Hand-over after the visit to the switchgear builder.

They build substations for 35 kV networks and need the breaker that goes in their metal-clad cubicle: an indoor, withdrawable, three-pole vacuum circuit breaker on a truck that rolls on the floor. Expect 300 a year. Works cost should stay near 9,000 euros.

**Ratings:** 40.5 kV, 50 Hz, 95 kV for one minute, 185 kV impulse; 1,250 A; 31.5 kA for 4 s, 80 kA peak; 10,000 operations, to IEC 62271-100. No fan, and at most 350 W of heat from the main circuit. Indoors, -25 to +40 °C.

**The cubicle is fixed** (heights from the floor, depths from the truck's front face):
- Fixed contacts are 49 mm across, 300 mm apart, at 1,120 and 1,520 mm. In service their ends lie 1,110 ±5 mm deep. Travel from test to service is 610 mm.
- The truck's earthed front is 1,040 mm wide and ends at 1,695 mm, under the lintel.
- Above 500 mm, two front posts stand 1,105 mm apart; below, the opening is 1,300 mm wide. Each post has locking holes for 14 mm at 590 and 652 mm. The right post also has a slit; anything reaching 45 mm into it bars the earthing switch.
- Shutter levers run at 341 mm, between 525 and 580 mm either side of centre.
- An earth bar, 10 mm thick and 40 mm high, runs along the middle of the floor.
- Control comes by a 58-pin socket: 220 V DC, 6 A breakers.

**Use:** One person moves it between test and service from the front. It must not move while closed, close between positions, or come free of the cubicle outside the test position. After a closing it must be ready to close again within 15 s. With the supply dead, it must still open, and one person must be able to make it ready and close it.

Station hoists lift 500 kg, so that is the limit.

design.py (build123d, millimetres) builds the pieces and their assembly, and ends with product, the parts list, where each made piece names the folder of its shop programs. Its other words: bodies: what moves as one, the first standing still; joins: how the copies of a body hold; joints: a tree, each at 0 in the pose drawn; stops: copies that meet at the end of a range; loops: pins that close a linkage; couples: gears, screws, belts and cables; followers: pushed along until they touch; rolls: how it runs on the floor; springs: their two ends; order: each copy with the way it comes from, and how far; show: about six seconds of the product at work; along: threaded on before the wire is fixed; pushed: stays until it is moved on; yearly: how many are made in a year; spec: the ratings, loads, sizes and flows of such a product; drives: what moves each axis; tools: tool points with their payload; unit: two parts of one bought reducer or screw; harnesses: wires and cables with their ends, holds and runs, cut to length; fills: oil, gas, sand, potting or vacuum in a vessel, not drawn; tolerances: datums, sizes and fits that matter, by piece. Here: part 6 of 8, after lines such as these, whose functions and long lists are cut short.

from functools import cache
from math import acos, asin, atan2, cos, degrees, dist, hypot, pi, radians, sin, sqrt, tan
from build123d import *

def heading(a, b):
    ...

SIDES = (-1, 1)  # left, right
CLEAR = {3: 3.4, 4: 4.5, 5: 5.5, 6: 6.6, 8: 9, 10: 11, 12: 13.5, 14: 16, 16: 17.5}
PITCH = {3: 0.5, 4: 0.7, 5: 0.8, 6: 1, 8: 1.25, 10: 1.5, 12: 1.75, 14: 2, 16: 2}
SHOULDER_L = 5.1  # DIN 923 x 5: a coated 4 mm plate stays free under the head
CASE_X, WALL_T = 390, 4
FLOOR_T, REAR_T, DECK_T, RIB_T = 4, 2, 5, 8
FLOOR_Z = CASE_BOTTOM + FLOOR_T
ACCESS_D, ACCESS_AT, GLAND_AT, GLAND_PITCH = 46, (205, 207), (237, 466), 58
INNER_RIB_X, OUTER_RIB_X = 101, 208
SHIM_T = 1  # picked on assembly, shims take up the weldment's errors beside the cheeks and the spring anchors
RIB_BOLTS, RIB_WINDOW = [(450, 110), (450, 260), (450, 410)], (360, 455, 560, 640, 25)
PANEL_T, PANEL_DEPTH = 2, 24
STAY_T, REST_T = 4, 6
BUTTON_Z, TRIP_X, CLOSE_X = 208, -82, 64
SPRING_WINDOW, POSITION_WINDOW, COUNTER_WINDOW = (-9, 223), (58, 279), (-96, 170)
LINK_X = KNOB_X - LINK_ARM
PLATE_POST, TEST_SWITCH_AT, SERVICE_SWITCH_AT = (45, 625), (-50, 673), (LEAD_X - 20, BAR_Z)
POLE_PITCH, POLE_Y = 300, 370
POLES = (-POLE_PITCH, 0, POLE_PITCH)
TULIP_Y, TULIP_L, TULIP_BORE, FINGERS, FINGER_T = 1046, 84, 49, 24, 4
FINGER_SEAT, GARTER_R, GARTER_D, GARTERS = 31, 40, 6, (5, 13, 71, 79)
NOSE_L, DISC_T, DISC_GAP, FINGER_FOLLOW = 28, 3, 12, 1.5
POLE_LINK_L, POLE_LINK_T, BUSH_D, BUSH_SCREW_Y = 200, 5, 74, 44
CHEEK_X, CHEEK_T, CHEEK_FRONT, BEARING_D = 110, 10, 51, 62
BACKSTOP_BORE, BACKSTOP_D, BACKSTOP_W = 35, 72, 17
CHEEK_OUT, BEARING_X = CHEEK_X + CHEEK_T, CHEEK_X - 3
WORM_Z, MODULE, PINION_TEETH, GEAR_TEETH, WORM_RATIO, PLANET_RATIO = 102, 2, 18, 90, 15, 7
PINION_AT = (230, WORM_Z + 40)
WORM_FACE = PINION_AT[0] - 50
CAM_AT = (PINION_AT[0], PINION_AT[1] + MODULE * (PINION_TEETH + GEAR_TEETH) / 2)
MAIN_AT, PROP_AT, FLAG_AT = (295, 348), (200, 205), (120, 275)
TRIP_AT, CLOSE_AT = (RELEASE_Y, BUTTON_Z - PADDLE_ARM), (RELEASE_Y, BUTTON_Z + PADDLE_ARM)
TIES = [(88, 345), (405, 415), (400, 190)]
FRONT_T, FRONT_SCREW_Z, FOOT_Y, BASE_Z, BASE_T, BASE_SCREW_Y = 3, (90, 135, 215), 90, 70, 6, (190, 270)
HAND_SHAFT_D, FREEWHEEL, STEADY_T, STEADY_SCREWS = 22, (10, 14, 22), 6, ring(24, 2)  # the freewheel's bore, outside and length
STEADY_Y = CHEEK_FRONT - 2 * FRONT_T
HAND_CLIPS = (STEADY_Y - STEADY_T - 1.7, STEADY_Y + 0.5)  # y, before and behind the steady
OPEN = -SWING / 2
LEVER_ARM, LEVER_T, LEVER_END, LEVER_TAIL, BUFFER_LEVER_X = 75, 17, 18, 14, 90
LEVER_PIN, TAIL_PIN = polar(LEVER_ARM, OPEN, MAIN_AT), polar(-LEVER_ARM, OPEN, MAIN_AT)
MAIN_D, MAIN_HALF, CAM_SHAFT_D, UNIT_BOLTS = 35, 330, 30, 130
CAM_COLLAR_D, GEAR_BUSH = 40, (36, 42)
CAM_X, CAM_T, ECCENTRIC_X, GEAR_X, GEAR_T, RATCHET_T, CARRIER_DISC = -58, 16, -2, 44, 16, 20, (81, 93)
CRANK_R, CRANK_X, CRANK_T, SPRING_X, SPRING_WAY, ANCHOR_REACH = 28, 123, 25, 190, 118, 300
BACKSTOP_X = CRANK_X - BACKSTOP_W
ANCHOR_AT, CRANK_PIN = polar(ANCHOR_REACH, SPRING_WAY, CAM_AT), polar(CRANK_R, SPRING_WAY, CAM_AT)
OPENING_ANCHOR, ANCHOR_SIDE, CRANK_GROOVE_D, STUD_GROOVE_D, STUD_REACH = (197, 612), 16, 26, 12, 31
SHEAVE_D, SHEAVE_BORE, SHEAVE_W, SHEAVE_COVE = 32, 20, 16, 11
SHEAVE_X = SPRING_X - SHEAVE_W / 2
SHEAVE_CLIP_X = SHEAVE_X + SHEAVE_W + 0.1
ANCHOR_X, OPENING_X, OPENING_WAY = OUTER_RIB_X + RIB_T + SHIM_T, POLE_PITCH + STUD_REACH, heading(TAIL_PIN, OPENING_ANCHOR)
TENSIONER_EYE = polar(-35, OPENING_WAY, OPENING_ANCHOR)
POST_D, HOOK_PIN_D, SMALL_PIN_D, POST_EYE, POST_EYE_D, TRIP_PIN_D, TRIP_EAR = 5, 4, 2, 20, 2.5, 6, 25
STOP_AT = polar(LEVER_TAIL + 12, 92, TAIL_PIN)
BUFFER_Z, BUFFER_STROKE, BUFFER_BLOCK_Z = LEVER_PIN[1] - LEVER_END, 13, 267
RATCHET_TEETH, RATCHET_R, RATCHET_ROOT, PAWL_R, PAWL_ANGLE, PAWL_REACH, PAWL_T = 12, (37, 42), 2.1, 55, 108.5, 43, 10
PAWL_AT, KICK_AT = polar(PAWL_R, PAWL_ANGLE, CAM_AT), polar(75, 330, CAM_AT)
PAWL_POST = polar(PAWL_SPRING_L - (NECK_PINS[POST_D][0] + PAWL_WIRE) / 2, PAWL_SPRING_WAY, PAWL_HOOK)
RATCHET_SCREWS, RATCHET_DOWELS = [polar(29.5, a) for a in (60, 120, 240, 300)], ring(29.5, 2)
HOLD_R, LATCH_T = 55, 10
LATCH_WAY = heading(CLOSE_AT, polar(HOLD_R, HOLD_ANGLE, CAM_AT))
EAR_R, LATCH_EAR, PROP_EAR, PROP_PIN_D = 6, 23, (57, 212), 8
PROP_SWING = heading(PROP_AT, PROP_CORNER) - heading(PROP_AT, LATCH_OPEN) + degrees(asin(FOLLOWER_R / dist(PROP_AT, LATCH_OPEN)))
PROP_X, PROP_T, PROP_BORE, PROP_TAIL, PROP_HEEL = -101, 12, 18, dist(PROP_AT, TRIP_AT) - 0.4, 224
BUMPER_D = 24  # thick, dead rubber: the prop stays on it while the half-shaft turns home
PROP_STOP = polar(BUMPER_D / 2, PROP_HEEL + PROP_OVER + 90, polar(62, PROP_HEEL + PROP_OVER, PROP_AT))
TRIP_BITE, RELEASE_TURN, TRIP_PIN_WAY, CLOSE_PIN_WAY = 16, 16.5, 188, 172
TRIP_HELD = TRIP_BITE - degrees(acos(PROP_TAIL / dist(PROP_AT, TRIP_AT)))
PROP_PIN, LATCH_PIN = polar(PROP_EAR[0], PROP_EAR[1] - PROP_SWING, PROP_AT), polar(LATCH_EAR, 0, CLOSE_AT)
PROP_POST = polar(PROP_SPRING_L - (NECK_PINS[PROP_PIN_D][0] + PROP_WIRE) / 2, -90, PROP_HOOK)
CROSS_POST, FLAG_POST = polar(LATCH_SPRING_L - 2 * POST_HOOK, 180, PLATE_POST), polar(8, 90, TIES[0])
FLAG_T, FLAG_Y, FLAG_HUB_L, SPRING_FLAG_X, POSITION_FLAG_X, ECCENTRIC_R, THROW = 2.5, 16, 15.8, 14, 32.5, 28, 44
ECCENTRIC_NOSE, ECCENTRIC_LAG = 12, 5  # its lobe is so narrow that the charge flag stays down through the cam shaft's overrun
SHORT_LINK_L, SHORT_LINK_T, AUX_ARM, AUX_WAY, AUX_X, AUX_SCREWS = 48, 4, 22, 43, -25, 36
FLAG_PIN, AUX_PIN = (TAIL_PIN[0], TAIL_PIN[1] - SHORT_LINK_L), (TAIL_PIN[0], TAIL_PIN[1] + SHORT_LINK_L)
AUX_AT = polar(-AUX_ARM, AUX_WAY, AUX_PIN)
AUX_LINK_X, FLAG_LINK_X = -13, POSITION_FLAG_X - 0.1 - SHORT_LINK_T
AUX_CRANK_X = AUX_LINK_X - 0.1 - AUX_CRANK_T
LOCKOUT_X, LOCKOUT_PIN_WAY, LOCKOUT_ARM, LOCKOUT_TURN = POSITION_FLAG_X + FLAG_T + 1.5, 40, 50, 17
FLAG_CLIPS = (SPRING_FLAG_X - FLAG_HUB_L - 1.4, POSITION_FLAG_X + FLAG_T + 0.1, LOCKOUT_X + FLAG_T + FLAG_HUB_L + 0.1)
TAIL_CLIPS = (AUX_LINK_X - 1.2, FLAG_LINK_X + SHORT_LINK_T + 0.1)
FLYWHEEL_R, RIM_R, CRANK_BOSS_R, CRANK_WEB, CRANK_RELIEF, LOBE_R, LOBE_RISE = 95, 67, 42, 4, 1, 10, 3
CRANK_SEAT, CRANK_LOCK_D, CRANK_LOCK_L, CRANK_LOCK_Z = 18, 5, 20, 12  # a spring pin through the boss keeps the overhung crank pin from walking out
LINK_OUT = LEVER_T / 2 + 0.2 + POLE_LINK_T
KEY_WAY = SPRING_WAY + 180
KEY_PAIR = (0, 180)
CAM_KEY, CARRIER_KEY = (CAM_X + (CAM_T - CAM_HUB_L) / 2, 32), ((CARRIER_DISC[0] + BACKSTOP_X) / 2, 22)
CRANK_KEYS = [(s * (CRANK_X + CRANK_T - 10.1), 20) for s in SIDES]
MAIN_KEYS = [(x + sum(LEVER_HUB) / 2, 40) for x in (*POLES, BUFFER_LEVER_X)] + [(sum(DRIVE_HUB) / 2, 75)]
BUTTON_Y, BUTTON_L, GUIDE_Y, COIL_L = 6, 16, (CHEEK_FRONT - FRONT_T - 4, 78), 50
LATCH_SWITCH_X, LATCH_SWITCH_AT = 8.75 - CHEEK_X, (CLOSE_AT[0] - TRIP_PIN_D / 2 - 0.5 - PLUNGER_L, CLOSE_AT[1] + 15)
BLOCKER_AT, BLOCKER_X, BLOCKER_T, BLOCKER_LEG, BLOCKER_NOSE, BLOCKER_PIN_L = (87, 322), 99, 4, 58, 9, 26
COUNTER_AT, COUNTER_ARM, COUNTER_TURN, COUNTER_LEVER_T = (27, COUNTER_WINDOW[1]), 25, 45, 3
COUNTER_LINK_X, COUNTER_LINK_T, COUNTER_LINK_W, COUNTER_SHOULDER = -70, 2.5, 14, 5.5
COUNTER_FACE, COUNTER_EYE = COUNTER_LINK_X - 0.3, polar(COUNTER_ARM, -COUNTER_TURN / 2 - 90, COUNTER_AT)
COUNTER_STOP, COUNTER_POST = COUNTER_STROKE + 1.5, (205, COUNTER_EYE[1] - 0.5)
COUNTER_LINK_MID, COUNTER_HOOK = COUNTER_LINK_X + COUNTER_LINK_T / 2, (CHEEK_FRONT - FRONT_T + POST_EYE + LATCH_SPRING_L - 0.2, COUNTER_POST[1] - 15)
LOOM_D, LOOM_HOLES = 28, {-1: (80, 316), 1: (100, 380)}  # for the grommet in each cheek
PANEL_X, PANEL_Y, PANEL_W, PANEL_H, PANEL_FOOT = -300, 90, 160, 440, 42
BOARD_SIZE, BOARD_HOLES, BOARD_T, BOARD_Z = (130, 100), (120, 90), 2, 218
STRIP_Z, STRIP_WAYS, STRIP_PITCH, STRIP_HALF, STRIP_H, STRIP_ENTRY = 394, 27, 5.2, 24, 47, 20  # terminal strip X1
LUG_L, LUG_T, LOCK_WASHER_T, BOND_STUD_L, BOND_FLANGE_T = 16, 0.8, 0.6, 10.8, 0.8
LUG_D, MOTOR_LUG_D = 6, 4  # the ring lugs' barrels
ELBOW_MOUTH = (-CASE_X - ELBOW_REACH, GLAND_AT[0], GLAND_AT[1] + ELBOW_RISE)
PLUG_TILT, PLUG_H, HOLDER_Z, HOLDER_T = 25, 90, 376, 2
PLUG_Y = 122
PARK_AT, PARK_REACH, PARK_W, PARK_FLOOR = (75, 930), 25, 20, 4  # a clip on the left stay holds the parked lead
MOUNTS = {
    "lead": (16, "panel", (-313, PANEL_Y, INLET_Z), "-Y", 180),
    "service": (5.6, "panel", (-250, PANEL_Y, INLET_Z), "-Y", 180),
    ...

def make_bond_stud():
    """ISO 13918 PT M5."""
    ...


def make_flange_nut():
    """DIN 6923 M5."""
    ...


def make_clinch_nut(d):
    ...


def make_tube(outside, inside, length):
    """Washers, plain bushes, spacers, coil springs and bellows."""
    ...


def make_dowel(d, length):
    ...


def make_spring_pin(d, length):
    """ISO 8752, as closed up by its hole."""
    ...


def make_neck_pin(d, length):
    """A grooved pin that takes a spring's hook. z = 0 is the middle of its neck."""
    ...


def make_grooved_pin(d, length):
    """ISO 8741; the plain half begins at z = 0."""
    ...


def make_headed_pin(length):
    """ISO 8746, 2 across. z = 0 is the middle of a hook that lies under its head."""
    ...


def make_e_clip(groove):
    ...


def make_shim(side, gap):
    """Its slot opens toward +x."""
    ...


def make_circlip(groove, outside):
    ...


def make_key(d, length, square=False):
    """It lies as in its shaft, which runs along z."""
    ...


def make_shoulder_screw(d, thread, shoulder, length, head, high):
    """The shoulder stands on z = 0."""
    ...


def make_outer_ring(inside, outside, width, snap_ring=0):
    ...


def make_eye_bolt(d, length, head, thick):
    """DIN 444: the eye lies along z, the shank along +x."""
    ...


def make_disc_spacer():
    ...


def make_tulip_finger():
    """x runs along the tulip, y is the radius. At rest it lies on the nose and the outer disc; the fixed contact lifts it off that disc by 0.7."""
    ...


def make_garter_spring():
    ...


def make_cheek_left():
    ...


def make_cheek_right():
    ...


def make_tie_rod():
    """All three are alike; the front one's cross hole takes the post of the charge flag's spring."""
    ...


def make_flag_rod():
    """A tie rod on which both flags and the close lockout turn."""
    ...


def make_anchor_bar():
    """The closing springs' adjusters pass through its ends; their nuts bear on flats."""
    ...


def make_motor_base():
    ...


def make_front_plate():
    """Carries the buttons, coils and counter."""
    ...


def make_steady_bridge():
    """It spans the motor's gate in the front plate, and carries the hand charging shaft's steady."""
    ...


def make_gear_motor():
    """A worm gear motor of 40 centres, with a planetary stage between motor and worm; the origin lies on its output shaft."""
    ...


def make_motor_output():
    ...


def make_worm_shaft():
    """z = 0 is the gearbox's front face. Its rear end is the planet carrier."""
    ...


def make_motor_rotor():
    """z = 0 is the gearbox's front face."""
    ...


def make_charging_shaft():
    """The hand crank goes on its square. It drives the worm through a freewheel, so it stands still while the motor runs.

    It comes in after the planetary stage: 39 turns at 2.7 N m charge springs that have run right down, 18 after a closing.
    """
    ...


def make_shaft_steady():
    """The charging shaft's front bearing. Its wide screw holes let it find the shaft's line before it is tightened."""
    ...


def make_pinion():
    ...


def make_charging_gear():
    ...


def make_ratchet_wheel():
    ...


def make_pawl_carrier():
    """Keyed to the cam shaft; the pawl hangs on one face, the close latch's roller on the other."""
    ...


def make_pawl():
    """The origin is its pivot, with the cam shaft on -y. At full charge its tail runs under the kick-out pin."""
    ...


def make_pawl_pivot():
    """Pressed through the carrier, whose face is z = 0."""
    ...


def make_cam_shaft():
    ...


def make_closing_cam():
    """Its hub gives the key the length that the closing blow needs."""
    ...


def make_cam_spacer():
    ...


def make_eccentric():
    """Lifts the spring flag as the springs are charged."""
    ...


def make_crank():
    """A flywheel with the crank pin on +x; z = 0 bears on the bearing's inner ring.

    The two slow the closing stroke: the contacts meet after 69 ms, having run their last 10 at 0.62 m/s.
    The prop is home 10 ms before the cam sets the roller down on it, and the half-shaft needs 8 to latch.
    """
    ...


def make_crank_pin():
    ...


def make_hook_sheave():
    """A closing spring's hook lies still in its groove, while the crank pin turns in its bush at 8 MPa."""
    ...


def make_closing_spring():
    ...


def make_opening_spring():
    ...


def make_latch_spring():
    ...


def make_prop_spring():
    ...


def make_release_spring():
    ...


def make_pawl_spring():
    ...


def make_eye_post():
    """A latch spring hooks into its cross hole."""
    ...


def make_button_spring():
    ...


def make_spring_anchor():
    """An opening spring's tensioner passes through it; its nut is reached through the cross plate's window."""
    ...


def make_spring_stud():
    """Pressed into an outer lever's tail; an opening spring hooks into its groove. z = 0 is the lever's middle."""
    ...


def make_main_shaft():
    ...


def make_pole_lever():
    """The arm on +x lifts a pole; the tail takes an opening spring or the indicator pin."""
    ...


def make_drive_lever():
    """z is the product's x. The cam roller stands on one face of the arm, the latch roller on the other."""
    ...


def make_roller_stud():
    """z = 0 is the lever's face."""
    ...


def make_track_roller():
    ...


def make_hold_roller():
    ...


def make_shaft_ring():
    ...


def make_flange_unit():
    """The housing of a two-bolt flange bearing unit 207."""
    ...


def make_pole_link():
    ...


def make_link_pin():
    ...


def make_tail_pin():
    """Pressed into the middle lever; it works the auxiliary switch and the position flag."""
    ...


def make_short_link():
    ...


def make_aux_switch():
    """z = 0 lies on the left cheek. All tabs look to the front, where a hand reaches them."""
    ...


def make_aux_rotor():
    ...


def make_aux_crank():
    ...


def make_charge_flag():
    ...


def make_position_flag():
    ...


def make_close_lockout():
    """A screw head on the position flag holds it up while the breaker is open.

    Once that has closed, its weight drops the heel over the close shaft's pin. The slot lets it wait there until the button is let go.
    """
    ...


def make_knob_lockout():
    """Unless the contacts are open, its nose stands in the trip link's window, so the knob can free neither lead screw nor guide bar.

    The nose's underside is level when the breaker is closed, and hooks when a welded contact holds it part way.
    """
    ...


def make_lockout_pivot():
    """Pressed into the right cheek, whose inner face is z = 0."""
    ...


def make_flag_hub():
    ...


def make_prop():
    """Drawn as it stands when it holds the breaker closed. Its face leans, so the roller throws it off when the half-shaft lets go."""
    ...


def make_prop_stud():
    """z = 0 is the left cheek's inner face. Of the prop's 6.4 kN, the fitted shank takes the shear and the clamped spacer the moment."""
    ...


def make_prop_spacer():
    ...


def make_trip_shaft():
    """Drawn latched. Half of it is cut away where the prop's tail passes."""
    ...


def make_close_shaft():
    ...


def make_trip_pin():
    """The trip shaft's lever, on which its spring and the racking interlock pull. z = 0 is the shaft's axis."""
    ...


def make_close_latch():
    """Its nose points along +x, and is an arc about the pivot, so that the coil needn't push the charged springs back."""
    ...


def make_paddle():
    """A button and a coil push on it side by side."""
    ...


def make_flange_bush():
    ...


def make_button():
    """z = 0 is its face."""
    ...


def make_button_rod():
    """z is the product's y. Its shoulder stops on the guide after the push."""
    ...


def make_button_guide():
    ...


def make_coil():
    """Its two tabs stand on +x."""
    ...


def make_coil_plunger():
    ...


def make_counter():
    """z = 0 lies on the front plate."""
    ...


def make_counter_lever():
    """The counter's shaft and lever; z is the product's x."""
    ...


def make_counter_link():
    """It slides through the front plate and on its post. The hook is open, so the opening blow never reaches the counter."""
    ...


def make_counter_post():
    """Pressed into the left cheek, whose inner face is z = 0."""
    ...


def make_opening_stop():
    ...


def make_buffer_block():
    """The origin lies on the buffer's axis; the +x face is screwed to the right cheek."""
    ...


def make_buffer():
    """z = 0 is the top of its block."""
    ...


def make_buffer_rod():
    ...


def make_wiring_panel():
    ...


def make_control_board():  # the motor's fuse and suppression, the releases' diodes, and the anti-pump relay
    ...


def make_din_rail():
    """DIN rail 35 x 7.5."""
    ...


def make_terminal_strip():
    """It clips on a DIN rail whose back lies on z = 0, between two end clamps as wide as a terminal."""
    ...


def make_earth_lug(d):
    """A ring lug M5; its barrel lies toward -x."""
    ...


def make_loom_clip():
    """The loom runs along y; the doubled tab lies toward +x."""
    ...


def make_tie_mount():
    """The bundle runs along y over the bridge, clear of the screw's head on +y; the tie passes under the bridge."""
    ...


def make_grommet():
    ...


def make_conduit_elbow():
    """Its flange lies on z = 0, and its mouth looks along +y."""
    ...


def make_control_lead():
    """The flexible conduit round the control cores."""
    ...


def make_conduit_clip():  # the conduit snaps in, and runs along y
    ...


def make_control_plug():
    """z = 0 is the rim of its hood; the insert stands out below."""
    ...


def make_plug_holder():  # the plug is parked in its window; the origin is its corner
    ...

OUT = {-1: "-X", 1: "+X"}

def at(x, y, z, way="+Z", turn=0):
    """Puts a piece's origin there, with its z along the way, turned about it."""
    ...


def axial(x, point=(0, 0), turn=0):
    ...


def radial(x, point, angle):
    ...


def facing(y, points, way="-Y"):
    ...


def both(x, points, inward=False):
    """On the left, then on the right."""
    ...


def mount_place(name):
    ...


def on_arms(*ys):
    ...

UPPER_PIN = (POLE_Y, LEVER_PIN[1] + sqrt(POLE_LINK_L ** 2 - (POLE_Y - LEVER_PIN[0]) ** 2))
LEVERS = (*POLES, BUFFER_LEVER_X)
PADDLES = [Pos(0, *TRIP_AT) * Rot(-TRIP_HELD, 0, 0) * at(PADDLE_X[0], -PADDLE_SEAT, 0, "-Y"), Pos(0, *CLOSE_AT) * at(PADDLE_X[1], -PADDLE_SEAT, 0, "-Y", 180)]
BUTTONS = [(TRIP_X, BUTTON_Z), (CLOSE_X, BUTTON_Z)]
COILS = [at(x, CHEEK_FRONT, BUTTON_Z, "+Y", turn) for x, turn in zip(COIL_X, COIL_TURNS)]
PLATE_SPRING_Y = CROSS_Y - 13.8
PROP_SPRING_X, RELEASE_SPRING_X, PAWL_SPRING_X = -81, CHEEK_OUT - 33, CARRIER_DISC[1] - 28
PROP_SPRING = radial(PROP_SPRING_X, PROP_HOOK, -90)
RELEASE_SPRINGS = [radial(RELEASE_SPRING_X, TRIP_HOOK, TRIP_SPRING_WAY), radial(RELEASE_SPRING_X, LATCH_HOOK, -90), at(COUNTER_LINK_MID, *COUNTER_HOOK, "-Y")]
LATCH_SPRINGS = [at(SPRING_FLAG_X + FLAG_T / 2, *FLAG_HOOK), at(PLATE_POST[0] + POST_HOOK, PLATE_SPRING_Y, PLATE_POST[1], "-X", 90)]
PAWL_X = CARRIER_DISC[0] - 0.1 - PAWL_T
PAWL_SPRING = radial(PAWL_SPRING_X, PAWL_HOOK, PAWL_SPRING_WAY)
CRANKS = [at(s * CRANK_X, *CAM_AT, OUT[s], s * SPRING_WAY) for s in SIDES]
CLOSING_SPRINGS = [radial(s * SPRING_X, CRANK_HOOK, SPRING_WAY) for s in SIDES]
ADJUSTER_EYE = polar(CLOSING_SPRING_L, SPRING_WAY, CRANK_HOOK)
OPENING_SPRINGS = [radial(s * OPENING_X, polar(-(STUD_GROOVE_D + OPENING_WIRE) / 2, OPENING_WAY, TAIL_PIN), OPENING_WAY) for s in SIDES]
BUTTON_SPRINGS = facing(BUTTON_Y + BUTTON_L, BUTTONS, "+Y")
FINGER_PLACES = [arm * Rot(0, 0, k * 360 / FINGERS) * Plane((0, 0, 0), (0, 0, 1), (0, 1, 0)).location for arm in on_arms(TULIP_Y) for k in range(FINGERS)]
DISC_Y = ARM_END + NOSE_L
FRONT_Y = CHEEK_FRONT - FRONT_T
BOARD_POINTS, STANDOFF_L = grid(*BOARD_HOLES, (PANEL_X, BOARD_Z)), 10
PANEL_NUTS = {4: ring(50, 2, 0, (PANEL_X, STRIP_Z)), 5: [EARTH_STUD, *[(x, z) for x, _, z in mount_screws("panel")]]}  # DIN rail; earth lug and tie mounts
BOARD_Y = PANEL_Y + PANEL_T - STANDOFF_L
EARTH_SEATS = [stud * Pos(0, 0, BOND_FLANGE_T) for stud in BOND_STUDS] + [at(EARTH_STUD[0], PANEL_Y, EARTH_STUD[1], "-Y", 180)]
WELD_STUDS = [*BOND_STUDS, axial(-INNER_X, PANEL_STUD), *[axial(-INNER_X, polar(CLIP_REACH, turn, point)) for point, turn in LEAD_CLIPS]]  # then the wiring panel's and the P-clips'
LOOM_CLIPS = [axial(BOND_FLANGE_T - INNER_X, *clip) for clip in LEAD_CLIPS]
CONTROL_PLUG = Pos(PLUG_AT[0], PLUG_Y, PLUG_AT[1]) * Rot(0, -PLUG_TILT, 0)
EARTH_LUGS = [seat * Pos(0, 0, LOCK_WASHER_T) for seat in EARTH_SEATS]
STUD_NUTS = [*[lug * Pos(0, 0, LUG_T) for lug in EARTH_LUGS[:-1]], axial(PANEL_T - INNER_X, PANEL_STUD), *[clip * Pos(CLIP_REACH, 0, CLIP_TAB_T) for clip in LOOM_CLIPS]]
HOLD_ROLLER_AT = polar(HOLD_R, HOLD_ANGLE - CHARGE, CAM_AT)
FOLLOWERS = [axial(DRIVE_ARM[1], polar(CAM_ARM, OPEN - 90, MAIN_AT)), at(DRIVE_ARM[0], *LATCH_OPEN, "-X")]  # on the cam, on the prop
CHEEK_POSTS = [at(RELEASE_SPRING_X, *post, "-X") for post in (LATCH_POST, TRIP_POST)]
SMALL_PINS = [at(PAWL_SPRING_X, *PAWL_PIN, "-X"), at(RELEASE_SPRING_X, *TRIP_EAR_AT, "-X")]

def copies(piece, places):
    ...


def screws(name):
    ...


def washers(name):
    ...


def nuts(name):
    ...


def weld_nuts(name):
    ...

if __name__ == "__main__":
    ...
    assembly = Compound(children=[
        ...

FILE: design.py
        *copies(make_disc_spacer(), on_arms(DISC_Y + DISC_T)),  # Disc spacer
        *copies(make_tulip_finger(), FINGER_PLACES),  # Tulip finger
        *copies(make_garter_spring(), on_arms(*[TULIP_Y + y for y in GARTERS])),  # Garter spring

        axial(-CHEEK_OUT) * make_cheek_left(),  # Cheek left-1
        axial(CHEEK_X) * make_cheek_right(),  # Cheek right-1
        *copies(make_tie_rod(), [axial(0, c) for c in TIES]),  # Tie rod
        axial(0, FLAG_AT) * make_flag_rod(),  # Flag rod-1
        axial(0, ANCHOR_AT, SPRING_WAY) * make_anchor_bar(),  # Anchor bar-1
        *copies(make_circlip(23.9, 31), both(CHEEK_OUT + 0.05, [ANCHOR_AT])),  # Anchor circlip
        Pos(0, PINION_AT[0], BASE_Z) * make_motor_base(),  # Motor base-1
        at(0, CHEEK_FRONT, 0, "-Y") * make_front_plate(),  # Front plate-1
        Pos(0, *PINION_AT) * make_gear_motor(),  # Gear motor-1
        at(0, WORM_FACE, WORM_Z, "+Y") * make_motor_rotor(),  # Motor rotor-1
        at(0, WORM_FACE, WORM_Z, "+Y") * make_worm_shaft(),  # Worm shaft-1
        axial(0, PINION_AT, 90) * make_motor_output(),  # Motor output-1
        at(0, WORM_FACE, WORM_Z, "+Y") * make_charging_shaft(),  # Charging shaft-1
        at(0, WORM_FACE - 2, WORM_Z, "-Y") * make_tube(FREEWHEEL[1], FREEWHEEL[0], FREEWHEEL[2]),  # Freewheel-1
        at(0, FRONT_Y, 0, "-Y") * make_steady_bridge(),  # Steady bridge-1
        at(0, STEADY_Y, WORM_Z, "-Y") * make_shaft_steady(),  # Shaft steady-1
        *copies(make_circlip(HAND_SHAFT_D - 1, 27), [at(0, y, WORM_Z, "+Y") for y in HAND_CLIPS]),  # Steady circlip
        axial(GEAR_X - 2, PINION_AT, 90) * make_pinion(),  # Pinion-1
        axial(GEAR_X + GEAR_T / 2, PINION_AT, 90) * make_key(16, 16),  # Pinion key-1
        axial(GEAR_X + GEAR_T + 2, PINION_AT) * make_tube(18, 6.4, 1.6),  # Pinion washer-1
        axial(GEAR_X, CAM_AT) * make_charging_gear(),  # Charging gear-1
        axial(GEAR_X + GEAR_T, CAM_AT) * make_ratchet_wheel(),  # Ratchet wheel-1
        axial(GEAR_X, CAM_AT) * make_tube(GEAR_BUSH[1] + 0.04, GEAR_BUSH[0], CARRIER_DISC[0] - GEAR_X - 0.2),  # Gear bush-1
        *copies(make_spring_pin(6, 30), [axial(GEAR_X + 2, CAM_AT) * Pos(*c) for c in RATCHET_DOWELS]),  # Ratchet dowel
        axial(0, CAM_AT, KEY_WAY) * make_cam_shaft(),  # Cam shaft-1
        *[axial(x, CAM_AT, KEY_WAY) * make_key(CAM_SHAFT_D, long, square=True) for x, long in CRANK_KEYS],  # Cam shaft key
        axial(CAM_KEY[0], CAM_AT, KEY_WAY) * make_key(CAM_SHAFT_D, CAM_KEY[1]),  # Cam key-1
        *[axial(CARRIER_KEY[0], CAM_AT, KEY_WAY + turn) * make_key(BACKSTOP_BORE, CARRIER_KEY[1]) for turn in KEY_PAIR],  # Carrier key
        axial(CAM_X, CAM_AT) * make_closing_cam(),  # Closing cam-1
        axial(-BEARING_X, CAM_AT) * make_cam_spacer(),  # Cam spacer-1
        axial(ECCENTRIC_X, CAM_AT, -ECCENTRIC_LAG) * make_eccentric(),  # Eccentric-1
        axial(CARRIER_DISC[0], CAM_AT) * make_pawl_carrier(),  # Pawl carrier-1
        axial(PAWL_X, PAWL_AT, PAWL_ANGLE - 90) * make_pawl(),  # Pawl-1
        at(CARRIER_DISC[0], *PAWL_AT, "-X") * make_pawl_pivot(),  # Pawl pivot-1
        PAWL_SPRING * make_pawl_spring(),  # Pawl spring-1
        at(CHEEK_OUT, *KICK_AT, "-X") * make_dowel(10, 50),  # Kick-out pin-1
        axial(CARRIER_DISC[1], HOLD_ROLLER_AT) * make_hold_roller(),  # Hold roller-1
        at(-BEARING_X, *CAM_AT, "-X") * make_outer_ring(40.2, BEARING_D, 16),  # Cam bearing outer-1
        at(-BEARING_X, *CAM_AT, "-X") * make_tube(40.2, CAM_SHAFT_D, 16),  # Cam bearing inner-1

        axial(BACKSTOP_X, CAM_AT) * make_outer_ring(47, BACKSTOP_D, BACKSTOP_W),  # Backstop outer-1
        axial(BACKSTOP_X, CAM_AT) * make_tube(47, BACKSTOP_BORE, BACKSTOP_W),  # Backstop inner-1
        *copies(make_crank(), CRANKS),  # Crank
        *copies(make_crank_pin(), [crank * Pos(CRANK_R, 0, 0) for crank in CRANKS]),  # Crank pin
        *copies(make_hook_sheave(), both(SHEAVE_X, [CRANK_PIN])),  # Hook sheave
        *copies(make_tube(SHEAVE_BORE + 0.04, 16, SHEAVE_W), both(SHEAVE_X, [CRANK_PIN])),  # Sheave bush
        *copies(make_e_clip(12), both(SHEAVE_CLIP_X, [CRANK_PIN])),  # Sheave clip
        *copies(make_spring_pin(CRANK_LOCK_D, CRANK_LOCK_L), [crank * at(CRANK_BOSS_R - 1, 0, CRANK_LOCK_Z, "-X") for crank in CRANKS]),  # Crank lock pin
        *copies(make_tube(34, 11, 3), both(CRANK_X + CRANK_T, [CAM_AT])),  # Crank washer
        *copies(make_closing_spring(), CLOSING_SPRINGS),  # Closing spring
        *copies(make_eye_bolt(12, 75, 25, 14), [axial(s * SPRING_X, ADJUSTER_EYE, SPRING_WAY) * Rot(90, 0, 0) for s in SIDES]),  # Spring adjuster
        axial(0, MAIN_AT, OPEN) * make_main_shaft(),  # Main shaft-1
        *[axial(x, MAIN_AT, OPEN + turn) * make_key(MAIN_D, long) for turn in KEY_PAIR for x, long in MAIN_KEYS[:-1]],  # Lever key
        *copies(make_key(MAIN_D, MAIN_KEYS[-1][1]), [axial(MAIN_KEYS[-1][0], MAIN_AT, OPEN + turn) for turn in KEY_PAIR]),  # Drive key
        *copies(make_pole_lever(), [axial(x, MAIN_AT, OPEN) for x in LEVERS]),  # Pole lever
        axial(0, MAIN_AT, OPEN) * make_drive_lever(),  # Drive lever-1
        *copies(make_roller_stud(), FOLLOWERS),  # Roller stud
        *copies(make_track_roller(), FOLLOWERS),  # Track roller
        *copies(make_shaft_ring(), both(BEARING_X, [MAIN_AT], inward=True)),  # Shaft ring
        *copies(make_outer_ring(43.6, BEARING_D, 14, 67), both(BEARING_X, [MAIN_AT])),  # Main bearing outer
        *copies(make_tube(43.6, MAIN_D, 14), both(BEARING_X, [MAIN_AT])),  # Main bearing inner
        *copies(make_flange_unit(), both(OUTER_RIB_X + RIB_T, [MAIN_AT])),  # Flange unit
        *copies(make_tube(47, MAIN_D, 43), both(OUTER_RIB_X + RIB_T + 1, [MAIN_AT])),  # Flange unit ring
        *copies(make_pole_link(), [axial(x + u, LEVER_PIN, heading(LEVER_PIN, UPPER_PIN) - 90) for x in POLES for u in (-LINK_OUT, LINK_OUT - POLE_LINK_T)]),  # Pole link
        *copies(make_link_pin(), [axial(x, c) for x in POLES for c in (LEVER_PIN, UPPER_PIN)]),  # Link pin
        *copies(make_e_clip(12), [axial(x + LINK_OUT, c) for x in POLES for c in (LEVER_PIN, UPPER_PIN)]),  # Link clip
        *copies(make_eye_bolt(16, 75, 32, LEVER_T), [axial(x, UPPER_PIN, 90) for x in POLES]),  # Wipe adjuster
        *copies(make_opening_spring(), OPENING_SPRINGS),  # Opening spring
        *copies(make_spring_anchor(), [at(s * ANCHOR_X, *OPENING_ANCHOR, OUT[s], s * OPENING_WAY) for s in SIDES]),  # Spring anchor
        *copies(make_eye_bolt(8, 90, 18, 9), [axial(s * OPENING_X, TENSIONER_EYE, OPENING_WAY) * Rot(90, 0, 0) for s in SIDES]),  # Spring tensioner
        *copies(make_shim(24, CLEAR[8]), both(ANCHOR_X - SHIM_T, [OPENING_ANCHOR])),  # Anchor shim
        *copies(make_shim(30, CLEAR[12]), both(CHEEK_X - SHIM_T, RIB_BOLTS)),  # Cheek shim
        *copies(make_spring_stud(), both(POLE_PITCH, [TAIL_PIN])),  # Spring stud
        at(CHEEK_X, *STOP_AT, "-X") * make_opening_stop(),  # Opening stop-1
        Pos(BUFFER_LEVER_X, LEVER_PIN[0], BUFFER_BLOCK_Z) * make_buffer_block(),  # Buffer block-1
        Pos(BUFFER_LEVER_X, LEVER_PIN[0], BUFFER_BLOCK_Z + 18) * make_buffer(),  # Buffer-1
        Pos(BUFFER_LEVER_X, LEVER_PIN[0], BUFFER_BLOCK_Z + 18) * make_buffer_rod(),  # Buffer rod-1
        axial(0, TAIL_PIN) * make_tail_pin(),  # Tail pin-1
        *copies(make_e_clip(9), [axial(x, TAIL_PIN) for x in TAIL_CLIPS] + [at(BLOCKER_X - 0.2, *BLOCKER_AT, "-X")]),  # Tail clip
        *copies(make_short_link(), [axial(AUX_LINK_X, TAIL_PIN), axial(FLAG_LINK_X, TAIL_PIN, 180)]),  # Short link
        *copies(make_shoulder_screw(6, 9, 8, SHOULDER_L, 13, 3.1), [axial(AUX_LINK_X - 0.1, AUX_PIN), at(POSITION_FLAG_X, *FLAG_PIN, "-X")]),  # Short link screw
        axial(-CHEEK_X, AUX_AT) * make_aux_switch(),  # Auxiliary switch-1
        axial(-CHEEK_X, AUX_AT, AUX_WAY) * make_aux_rotor(),  # Auxiliary switch shaft-1
        axial(AUX_CRANK_X, AUX_AT, AUX_WAY) * make_aux_crank(),  # Aux crank-1
        axial(SPRING_FLAG_X, FLAG_AT) * make_charge_flag(),  # Charge flag-1
        axial(POSITION_FLAG_X, FLAG_AT) * make_position_flag(),  # Position flag-1
        *copies(make_flag_hub(), [axial(SPRING_FLAG_X, FLAG_AT), axial(POSITION_FLAG_X, FLAG_AT), at(LOCKOUT_X + FLAG_T, *FLAG_AT, "-X")]),  # Flag hub
        axial(LOCKOUT_X, FLAG_AT) * make_close_lockout(),  # Close lockout-1
        radial(LOCKOUT_X + FLAG_T / 2, CLOSE_AT, LOCKOUT_PIN_WAY) * Pos(0, 0, -2) * make_dowel(TRIP_PIN_D, 24),  # Lockout pin-1
        *copies(make_e_clip(12), [axial(x, FLAG_AT) for x in FLAG_CLIPS]),  # Flag clip
        radial(LATCH_SWITCH_X, CLOSE_AT, 90) * Pos(0, 0, -2) * make_dowel(TRIP_PIN_D, 24),  # Lockout pin-2
        axial(BLOCKER_X, BLOCKER_AT) * make_knob_lockout(),  # Knob lockout-1
        at(CHEEK_X, *BLOCKER_AT, "-X") * make_lockout_pivot(),  # Lockout pivot-1
        at(CHEEK_X - 2, *TAIL_PIN, "-X") * make_grooved_pin(12, BLOCKER_PIN_L),  # Lockout drive pin-1
        axial(PROP_X, PROP_AT, -PROP_SWING) * make_prop(),  # Prop-1
        axial(-CHEEK_X, PROP_AT) * make_prop_stud(),  # Prop stud-1
        axial(-CHEEK_X, PROP_AT) * make_prop_spacer(),  # Prop spacer-1
        axial(-CHEEK_OUT, PROP_STOP) * make_dowel(PROP_PIN_D, 30),  # Prop stop pin-1
        axial(-CHEEK_X, PROP_STOP) * make_tube(BUMPER_D, PROP_PIN_D, 20),  # Prop bumper-1
        PROP_SPRING * make_prop_spring(),  # Prop spring-1
        axial(PROP_SPRING_X, PROP_PIN) * make_neck_pin(PROP_PIN_D, 20),  # Prop pin-1
        axial(PROP_SPRING_X, PROP_POST) * make_neck_pin(PROP_PIN_D, 40),  # Prop post-1
        *copies(make_release_spring(), RELEASE_SPRINGS),  # Release spring
        axial(0, TRIP_AT, -TRIP_HELD) * make_trip_shaft(),  # Trip shaft-1
        radial(LINK_X, TRIP_AT, TRIP_PIN_WAY - TRIP_HELD) * make_trip_pin(),  # Trip pin-1
        axial(0, CLOSE_AT) * make_close_shaft(),  # Close shaft-1
        axial(LINK_X - LATCH_T / 2, CLOSE_AT, LATCH_WAY) * make_close_latch(),  # Close latch-1
        radial(LINK_X, CLOSE_AT, CLOSE_PIN_WAY) * Pos(0, 0, -2) * make_dowel(TRIP_PIN_D, 60),  # Close latch pin-1
        *copies(make_paddle(), PADDLES),  # Paddle
        *copies(make_flange_bush(), both(CHEEK_X, [TRIP_AT, CLOSE_AT])),  # Flange bush
        *copies(make_latch_spring(), LATCH_SPRINGS),  # Latch spring
        at(PAWL_SPRING_X, *PAWL_POST, "-X") * make_neck_pin(POST_D, 30),  # Pawl post-1
        *copies(make_neck_pin(POST_D, 16), facing(PLATE_SPRING_Y, [PLATE_POST])),  # Lock plate post
        *copies(make_neck_pin(POST_D, 20), facing(PLATE_SPRING_Y, [CROSS_POST])),  # Cross plate post
        *copies(make_neck_pin(POST_D, 35), CHEEK_POSTS),  # Cheek post
        at(RELEASE_SPRING_X, *LATCH_PIN, "-X") * make_neck_pin(HOOK_PIN_D, 20),  # Hook pin-1
        *copies(make_headed_pin(16), SMALL_PINS),  # Small hook pin
        at(SPRING_FLAG_X + FLAG_T / 2, *FLAG_POST, "-Z") * make_eye_post(),  # Eye post-1
        at(COUNTER_LINK_MID, FRONT_Y, COUNTER_HOOK[1], "+Y") * make_eye_post(),  # Eye post-2
        at(TRIP_X, BUTTON_Y, BUTTON_Z, "+Y") * make_button(),  # Trip button-1
        at(CLOSE_X, BUTTON_Y, BUTTON_Z, "+Y") * make_button(),  # Close button-1
        *copies(make_button_rod(), facing(0, BUTTONS, "+Y")),  # Button rod
        *copies(make_button_guide(), facing(FRONT_Y, BUTTONS, "+Y")),  # Button guide
        *copies(make_button_spring(), BUTTON_SPRINGS),  # Button spring
        *copies(make_e_clip(6), [at(x, GUIDE_Y[1], z, "+Y", 90) for x, z in BUTTONS]),  # Button clip
        *copies(make_coil(), COILS),  # Release coil
        *copies(make_coil_plunger(), COILS),  # Coil plunger
        *copies(make_counter(), facing(FRONT_Y, [COUNTER_WINDOW])),  # Counter
        axial(0, COUNTER_AT, heading(COUNTER_AT, COUNTER_EYE)) * make_counter_lever(),  # Counter lever-1
        axial(COUNTER_LINK_X, (0, 0)) * make_counter_link(),  # Counter link-1
        axial(-CHEEK_X, COUNTER_POST) * make_counter_post(),  # Counter post-1
        *copies(make_shoulder_screw(4, 6, COUNTER_SHOULDER, 3.1, 8.5, 2.4), [axial(COUNTER_FACE, c) for c in (COUNTER_EYE, COUNTER_POST)]),  # Counter link screw

        Pos(PANEL_X, PANEL_Y, FLOOR_Z) * make_wiring_panel(),  # Wiring panel-1
        *copies(make_tube(4.2, 3, STANDOFF_L), facing(PANEL_Y + PANEL_T, BOARD_POINTS)),  # Standoff
        *copies(make_clinch_nut(4), facing(PANEL_Y + PANEL_T, PANEL_NUTS[4], "+Y")),  # DIN rail nut
        *copies(make_clinch_nut(5), facing(PANEL_Y + PANEL_T, PANEL_NUTS[5], "+Y")),  # Panel nut
        at(PANEL_X, BOARD_Y, BOARD_Z, "-Y") * make_control_board(),  # Control board-1
        at(PANEL_X, PANEL_Y, STRIP_Z, "-Y") * make_din_rail(),  # DIN rail-1
        at(PANEL_X, PANEL_Y, STRIP_Z, "-Y") * make_terminal_strip(),  # Terminal strip-1
        *copies(make_bond_stud(), WELD_STUDS),  # Bond stud
        *copies(make_tube(10, 5.3, LOCK_WASHER_T), EARTH_SEATS),  # Earth lock washer
        *copies(make_earth_lug(LUG_D), EARTH_LUGS[:-1]),  # Earth lug
        EARTH_LUGS[-1] * make_earth_lug(MOTOR_LUG_D),  # Motor earth lug-1
        *copies(make_loom_clip(), LOOM_CLIPS),  # Loom clip
        *copies(make_tie_mount(), [mount_place(name) for name in MOUNTS]),  # Tie mount
        *copies(make_grommet(), [at(s * CHEEK_X, *LOOM_HOLES[s], OUT[s]) for s in SIDES]),  # Grommet
        at(-CASE_X, *GLAND_AT, "-X", 180) * make_conduit_elbow(),  # Conduit elbow-1
        Pos(*ELBOW_MOUTH) * make_control_lead(),  # Control lead-1
        at(-CASE_X - STAY_T, *PARK_AT, "-X") * make_conduit_clip(),  # Conduit clip-1
        CONTROL_PLUG * make_control_plug(),  # Control plug-1
        Pos(-CASE_X - HOLDER_T / 2, PLUG_Y, HOLDER_Z) * make_plug_holder(),  # Plug holder-1

        *screws("Carrier screw"),  # Carrier screw
        *screws("Rail bolt"),  # Rail bolt
        *screws("Roller bolt"),  # Roller bolt
        *screws("Strut screw"),  # Strut screw
        *screws("Accessory screw"),  # Accessory screw
        *screws("Earth jaw screw"),  # Earth jaw screw
        *screws("Stay bolt"),  # Stay bolt
        *screws("Rest bolt"),  # Rest bolt
        *screws("Post screw"),  # Post screw
        *screws("Shield screw"),  # Shield screw
        *screws("Cover screw"),  # Cover screw
        *screws("Grip screw"),  # Grip screw
        *screws("Beam screw"),  # Beam screw
        *screws("Handle screw"),  # Handle screw
        *screws("Tongue knob screw"),  # Tongue knob screw
        *screws("Bearing cap screw"),  # Bearing cap screw
        *screws("Bearing block screw"),  # Bearing block screw
        *screws("Block rear screw"),  # Block rear screw
        *screws("Guide bar bolt"),  # Guide bar bolt
        *screws("Nut screw"),  # Nut screw
        *screws("Bush screw"),  # Bush screw
        *screws("Pole bolt"),  # Pole bolt
        *screws("Upper terminal screw"),  # Upper terminal screw
        *screws("Fixed stem bolt"),  # Fixed stem bolt
        *screws("Pole cap screw"),  # Pole cap screw
        *screws("Terminal plate screw"),  # Terminal plate screw
        *screws("Terminal block screw"),  # Terminal block screw
        *screws("Upper braid screw"),  # Upper braid screw
        *screws("Lower braid screw"),  # Lower braid screw
        *screws("Clamp screw"),  # Clamp screw
        *screws("Brace foot screw"),  # Brace foot screw
        *screws("Brace screw"),  # Brace screw
        *screws("Knee screw"),  # Knee screw
        *screws("Tie screw"),  # Tie screw
        *screws("Base screw"),  # Base screw
        *screws("Motor screw"),  # Motor screw
        *screws("Foot screw"),  # Foot screw
        *screws("Front plate screw"),  # Front plate screw
        *screws("Cheek bolt"),  # Cheek bolt
        *screws("Flange unit bolt"),  # Flange unit bolt
        *screws("Anchor screw"),  # Anchor screw
        *screws("Pinion screw"),  # Pinion screw
        *screws("Crank bolt"),  # Crank bolt
        *screws("Ratchet screw"),  # Ratchet screw
        *screws("Eccentric set screw"),  # Eccentric set screw
        *screws("Lever set screw"),  # Lever set screw
        *screws("Paddle screw"),  # Paddle screw
        *screws("Coil screw"),  # Coil screw
        *screws("Counter screw"),  # Counter screw
        *screws("Auxiliary switch screw"),  # Auxiliary switch screw
        *screws("Aux crank screw"),  # Aux crank screw
        *screws("Cut-off switch screw"),  # Cut-off switch screw
        *screws("Charged switch screw"),  # Charged switch screw
        *screws("Steady screw"),  # Steady screw
        *screws("Lockout screw"),  # Lockout screw
        *screws("Stop bolt"),  # Stop bolt
        *screws("Buffer block screw"),  # Buffer block screw
        *screws("Panel screw"),  # Panel screw
        *screws("Board screw"),  # Board screw
        *screws("DIN rail screw"),  # DIN rail screw
        *screws("Earth screw"),  # Earth screw
        *screws("Mount screw"),  # Mount screw
        *screws("Elbow screw"),  # Elbow screw
        *screws("Holder screw"),  # Holder screw
        *screws("Conduit clip screw"),  # Conduit clip screw
        *screws("Arm tie rod"),  # Arm tie rod
        *screws("Stem stud"),  # Stem stud
        *washers("Stem washer"),  # Stem washer
        *washers("Steady washer"),  # Steady washer
        *washers("Bush washer"),  # Bush washer
        *washers("Pole cap washer"),  # Pole cap washer
        *washers("Terminal block washer"),  # Terminal block washer
        *washers("Brace foot washer"),  # Brace foot washer
        *washers("Brace washer"),  # Brace washer
        *washers("Stay washer"),  # Stay washer
        *washers("Rest washer"),  # Rest washer
        *washers("Rail washer"),  # Rail washer
        *washers("Strut washer"),  # Strut washer
        *washers("Aux crank washer"),  # Aux crank washer
        *washers("Terminal plate washer"),  # Terminal plate washer
        *washers("Upper braid washer"),  # Upper braid washer
        *washers("Lower braid washer"),  # Lower braid washer
        *washers("Clamp washer"),  # Clamp washer
        *nuts("Axle nut"),  # Axle nut
        *nuts("Carrier nut"),  # Carrier nut
        *nuts("Rail nut"),  # Rail nut
        *nuts("Stay nut"),  # Stay nut
        *nuts("Rest nut"),  # Rest nut
        *nuts("Eye nut"),  # Eye nut
        *nuts("Arm nut"),  # Arm nut
        *nuts("Wipe lock nut"),  # Wipe lock nut
        *nuts("Adjuster nut"),  # Adjuster nut
        *nuts("Adjuster lock nut"),  # Adjuster lock nut
        *nuts("Tensioner nut"),  # Tensioner nut
        *nuts("Tensioner lock nut"),  # Tensioner lock nut
        *nuts("Lockout nut"),  # Lockout nut
        *nuts("Conduit clip nut"),  # Conduit clip nut
        *nuts("Prop nut"),  # Prop nut
        *nuts("Button guide nut"),  # Button guide nut
        *nuts("Hold roller nut"),  # Hold roller nut
        *nuts("Flag nut"),  # Flag nut
        *nuts("Tongue nut"),  # Tongue nut
        *copies(make_flange_nut(), STUD_NUTS),  # Bond nut
        *nuts("Accessory nut"),  # Accessory nut
        *weld_nuts("Strut nut"),  # Strut nut
        *weld_nuts("Earth jaw nut"),  # Earth jaw nut
        *weld_nuts("Floor nut"),  # Floor nut
        *weld_nuts("Post nut"),  # Post nut
        *weld_nuts("Shield nut"),  # Shield nut
        *weld_nuts("Cover nut"),  # Cover nut
        *weld_nuts("Beam nut"),  # Beam nut
        *weld_nuts("Block nut"),  # Block nut
        *weld_nuts("Cheek nut"),  # Cheek nut
        *weld_nuts("Flange unit nut"),  # Flange unit nut
        *weld_nuts("Holder nut"),  # Holder nut
    ])


# ======== The product

STEEL, SHEET, TURNED, C45, ALLOY, CASED = ("mild steel S235", "steel DC01", "free-cutting steel 11SMnPb30", "steel C45", "alloy steel 42CrMo4",
                                           "case-hardening steel 16MnCr5")
STRONG, STAINLESS, BRONZE, EPOXY, SPRING = "structural steel S355", "stainless steel 304", "bronze CuSn12", "cast epoxy", "spring steel"

GREY, ZINC, BLACKENED, RED, BLACK, SILVER = "#c5d2e0 paint", "zinc steel", "blackened steel", "#7a2620 plastic", "black plastic", "silver"

# name: (count, material, finish)
MADE = {
    "Side wall": (2, STEEL, GREY), "Floor": (1, STEEL, GREY), "Rear wall": (1, STEEL, GREY), "Deck": (1, STEEL, GREY),
    "Inner rib": (2, STEEL, GREY), "Outer rib": (2, STEEL, GREY), "Cross plate": (1, STEEL, GREY), "Nut plate": (1, STEEL, GREY),
    "Cover lug": (4, STEEL, GREY), "Brace knee": (3, STEEL, ZINC), "Earth jaw": (2, "phosphor bronze", SILVER),
    "Wheel carrier left": (1, STEEL, GREY), "Wheel carrier right": (1, STEEL, GREY), "Carrier plate": (2, STEEL, GREY),
    "Wheel": (4, "cast iron", "#2a2c30 paint"), "Axle": (4, C45, ZINC),
    "Carrier spacer": (4, STEEL, ZINC), "Rail post": (4, TURNED, ZINC), "Shutter rail left": (1, STEEL, GREY), "Shutter rail right": (1, STEEL, GREY),
    "Rail strut": (2, STEEL, GREY), "Roller pin": (2, C45, ZINC), "Shutter roller": (2, TURNED, ZINC),
    "Shield stay": (2, STEEL, GREY), "Shield post": (2, STEEL, GREY), "Beam rest": (2, STEEL, GREY), "Shield": (1, SHEET, GREY),
    "Window gasket": (2, "rubber EPDM", "black rubber"), "Window pane": (2, "PC", "clear"), "Rating plate": (1, "aluminium 5052-H32", "aluminium"),
    "Cover": (1, SHEET, GREY), "Control plate": (1, "aluminium 5052-H32", "#bccbe8 paint"),
    "Beam": (1, STRONG, GREY), "Instruction plate": (1, "aluminium 5052-H32", "#cdd8f0 paint"), "End plate left": (1, STRONG, GREY),
    "End plate right": (1, STRONG, GREY), "Pin sleeve": (4, STEEL, GREY), "Slide bracket": (2, STEEL, ZINC), "Lock slide": (2, STEEL, ZINC), "Lock pin": (4, STEEL, ZINC),
    "Lock spring": (2, SPRING, ZINC), "Beam handle": (2, STEEL, "chrome"), "Tongue": (1, STEEL, ZINC), "Tongue knob": (1, TURNED, "chrome"),
    "Bearing block": (1, STEEL, ZINC), "Bearing cap": (1, STEEL, ZINC), "Crank collar": (1, TURNED, ZINC), "Lead screw": (1, C45, "steel"),
    "Racking nut": (1, BRONZE, "bronze"), "Guide bar": (1, C45, ZINC), "Knob": (1, "acetal (POM)", BLACK), "Knob hub": (1, TURNED, ZINC),
    "Interlock rod": (1, C45, ZINC), "Lever hub": (1, TURNED, ZINC), "Interlock lever": (1, STEEL, ZINC), "Lock plate": (1, STEEL, ZINC),
    "Bolt lever": (1, STEEL, ZINC), "Bolt slide": (1, STEEL, ZINC), "Screw bolt": (1, STEEL, ZINC), "Bolt guide": (1, STEEL, GREY),
    "Lock feeler left": (1, STEEL, ZINC), "Lock feeler right": (1, STEEL, ZINC), "Tongue feeler": (1, STEEL, ZINC), "Feeler guide": (1, STEEL, GREY),
    "Lock drum": (1, TURNED, ZINC), "Drum spring": (1, SPRING, ZINC),
    "Trip link": (1, STEEL, ZINC), "Wiring panel": (1, "galvanised steel DX51D", ZINC), "Control board": (1, "FR4", "green plastic"), "Plug holder": (1, SHEET, ZINC),

    "Pole housing": (3, EPOXY, RED), "Housing insert": (27, "brass C360", "brass"), "Pole cap": (3, EPOXY, RED), "Arm shroud": (6, EPOXY, RED),
    "Cap plug": (6, "silicone", RED), "Pole brace": (3, EPOXY, RED), "Upper terminal": (3, "aluminium 6061-T6", SILVER), "Terminal plate": (3, "copper", SILVER),
    "Terminal block": (3, "copper", SILVER), "Stem clamp": (3, "copper", SILVER), "Pull rod": (3, EPOXY, RED), "Rod insert": (6, C45, ZINC),
    "Rod shoe": (3, ALLOY, ZINC), "Spring cup": (3, C45, ZINC), "Cup lid": (3, C45, ZINC), "Contact spring": (3, SPRING, BLACKENED),
    "Cup bush": (3, "acetal (POM)", "white plastic"), "Ceramic": (6, "ceramic Al2O3", "white plastic"), "Centre ring": (3, "copper OFHC", "copper"),
    "Arc shield": (3, "copper OFHC", "copper"), "Lower end cap": (3, "stainless steel 304L", "stainless steel"),
    "Upper end cap": (3, "stainless steel 304L", "stainless steel"), "Bellows": (3, "stainless steel 316L", "stainless steel"),
    "Stem shield": (6, "stainless steel 304L", "stainless steel"), "Fixed stem": (3, "copper OFHC", SILVER), "Moving stem": (3, "copper OFHC", SILVER),
    "Stem insert": (3, "stainless steel 304L", "stainless steel"), "Bore liner": (6, "silicone", "grey rubber"),
    "Interrupter jacket": (3, "silicone", "grey rubber"), "Cap seal": (3, "silicone", "grey rubber"), "Contact post": (6, "stainless steel 304L", "stainless steel"),
    "Field cup": (6, "copper OFHC", "copper"), "Contact disc": (6, "copper-chromium contact", "copper"), "Stem guide": (3, "PTFE", "white plastic"),
    "Arm tube": (6, "copper", SILVER), "Arm nose": (6, "copper", SILVER), "Finger disc": (12, STAINLESS, "stainless steel"),
    "Disc spacer": (6, STAINLESS, "stainless steel"), "Tulip finger": (6 * FINGERS, "copper", SILVER),

    "Cheek left": (1, STEEL, ZINC), "Cheek right": (1, STEEL, ZINC), "Tie rod": (3, TURNED, ZINC), "Flag rod": (1, TURNED, ZINC),
    "Anchor bar": (1, ALLOY, ZINC), "Motor base": (1, STEEL, ZINC), "Front plate": (1, STEEL, "black paint"), "Charging shaft": (1, C45, BLACKENED),
    "Pinion": (1, ALLOY, BLACKENED), "Charging gear": (1, ALLOY, BLACKENED), "Ratchet wheel": (1, ALLOY, BLACKENED), "Cam shaft": (1, ALLOY, "steel"),
    "Closing cam": (1, CASED, BLACKENED), "Cam spacer": (1, TURNED, ZINC), "Eccentric": (1, TURNED, ZINC),
    "Pawl carrier": (1, C45, ZINC), "Pawl": (1, ALLOY, BLACKENED), "Pawl pivot": (1, ALLOY, BLACKENED), "Pawl spring": (1, SPRING, ZINC), "Crank": (2, ALLOY, ZINC),
    "Crank pin": (2, ALLOY, BLACKENED), "Closing spring": (2, SPRING, BLACKENED), "Main shaft": (1, ALLOY, "steel"), "Pole lever": (4, C45, ZINC),
    "Drive lever": (1, ALLOY, ZINC), "Roller stud": (2, ALLOY, BLACKENED), "Shaft ring": (2, TURNED, ZINC), "Pole link": (6, C45, ZINC),
    "Link pin": (6, ALLOY, BLACKENED), "Opening spring": (2, SPRING, BLACKENED), "Spring anchor": (2, C45, ZINC), "Opening stop": (1, C45, ZINC),
    "Buffer block": (1, STEEL, ZINC), "Tail pin": (1, C45, BLACKENED), "Short link": (2, STEEL, ZINC), "Aux crank": (1, STEEL, ZINC),
    "Charge flag": (1, SHEET, "#94802c paint"), "Position flag": (1, SHEET, "#0e8a6a paint"), "Flag hub": (3, "brass C360", "brass"),
    "Close lockout": (1, SHEET, ZINC), "Hook sheave": (2, ALLOY, BLACKENED), "Shaft steady": (1, "acetal (POM)", BLACK),
    "Knob lockout": (1, STEEL, ZINC), "Lockout pivot": (1, C45, BLACKENED), "Counter link": (1, SHEET, ZINC), "Counter post": (1, TURNED, BLACKENED),
    "Steady bridge": (1, STEEL, "black paint"),
    "Prop": (1, ALLOY, BLACKENED), "Prop stud": (1, ALLOY, BLACKENED), "Prop spacer": (1, ALLOY, ZINC), "Trip shaft": (1, ALLOY, BLACKENED),
    "Close shaft": (1, C45, BLACKENED), "Close latch": (1, ALLOY, BLACKENED), "Paddle": (2, STEEL, ZINC), "Latch spring": (2, SPRING, ZINC),
    "Prop spring": (1, SPRING, ZINC), "Release spring": (3, SPRING, ZINC),
    "Trip pin": (1, C45, BLACKENED), "Eye post": (2, TURNED, BLACKENED), "Spring stud": (2, ALLOY, BLACKENED),
    "Trip button": (1, "acetal (POM)", "#a8302c plastic"), "Close button": (1, "acetal (POM)", "#0e7c80 plastic"), "Button rod": (2, "brass C360", "brass"),
    "Button guide": (2, TURNED, BLACKENED), "Button spring": (2, SPRING, ZINC),
}


def thread(male, d, start, end, pitch=None):
    """start and end are points, or heights on the piece's z axis."""
    start, end = (list(p) if isinstance(p, tuple) else [0, 0, p] for p in (start, end))
    return {"male": male, "d": d, "pitch": pitch or PITCH[d], "from": start, "to": end}


def unit(name, material, finish, grams, *threads, **words):
    return {"bought": name, "material": material, "finish": finish, "grams": grams, **({"threads": list(threads)} if threads else {}), **words}


HANDLE = "recessed folding handle 85 x 132"
SWITCH = "limit switch with panel-mount plunger M12, 250 V 15 A, make contact, moulded-in cable 2 x 0.75"
CUTOFF = "limit switch with spring plunger, break contact, 250 V 15 A, tabs 6.3"
CHARGED = "limit switch with spring plunger, two make contacts, 250 V 10 A, tabs 6.3"
COUNTER = "five-digit mechanical stroke counter, lever with spring return, 35 to 55 degrees"
MOTOR = "worm gearbox 15:1 with planetary stage 7:1 and universal motor 220 V AC/DC 230 W 3000 rpm, with cable 3 x 0.75"
COIL = "release solenoid 220 V DC 230 ohm, 8 mm stroke, spring return, tabs 6.3"
BUFFER = "hydraulic shock absorber M25 x 1.5, 13 mm stroke, spring return"
AUXILIARY = "rotary auxiliary switch, 5 make and 5 break contacts, 250 V 10 A, tabs 4.8"
# After closing, the flywheels overrun by 100 degrees. This holds the cam shaft there against 120 N m, and wherever charging stops.
BACKSTOP = "one-way ball bearing CSK35, 35 x 72 x 17, 175 N m"
CAM_BEARING = "cylindrical roller bearing NUP206, 30 x 62 x 16, greased"  # beside the cam it takes 7.7 kN; it bears 36
MAIN_BEARING = "cylindrical roller bearing NJ1007 with snap ring, 35 x 62 x 14, greased"  # beside the prop it takes 9 kN; it bears 26
FLANGE_UNIT = "two-bolt flange ball bearing unit UCFL207"

# name: (count, what is bought)
BOUGHT = {
    "Lifting eye": (4, unit("lifting eye bolt DIN 580 M12", "steel", ZINC, 170, thread(True, 12, 0, -20))),
    "Wheel bush": (4, unit("sintered bronze bush 20 x 26 x 39", "sintered bronze", "bronze", 58)),
    "Roller clip": (2, {"bought": "DIN6799 12"}),
    "Grip cup": (2, unit(HANDLE, "PA6", BLACK, 70)),
    "Grip bail": (2, unit(HANDLE, "zinc", "#e4e8ee paint", 70)),
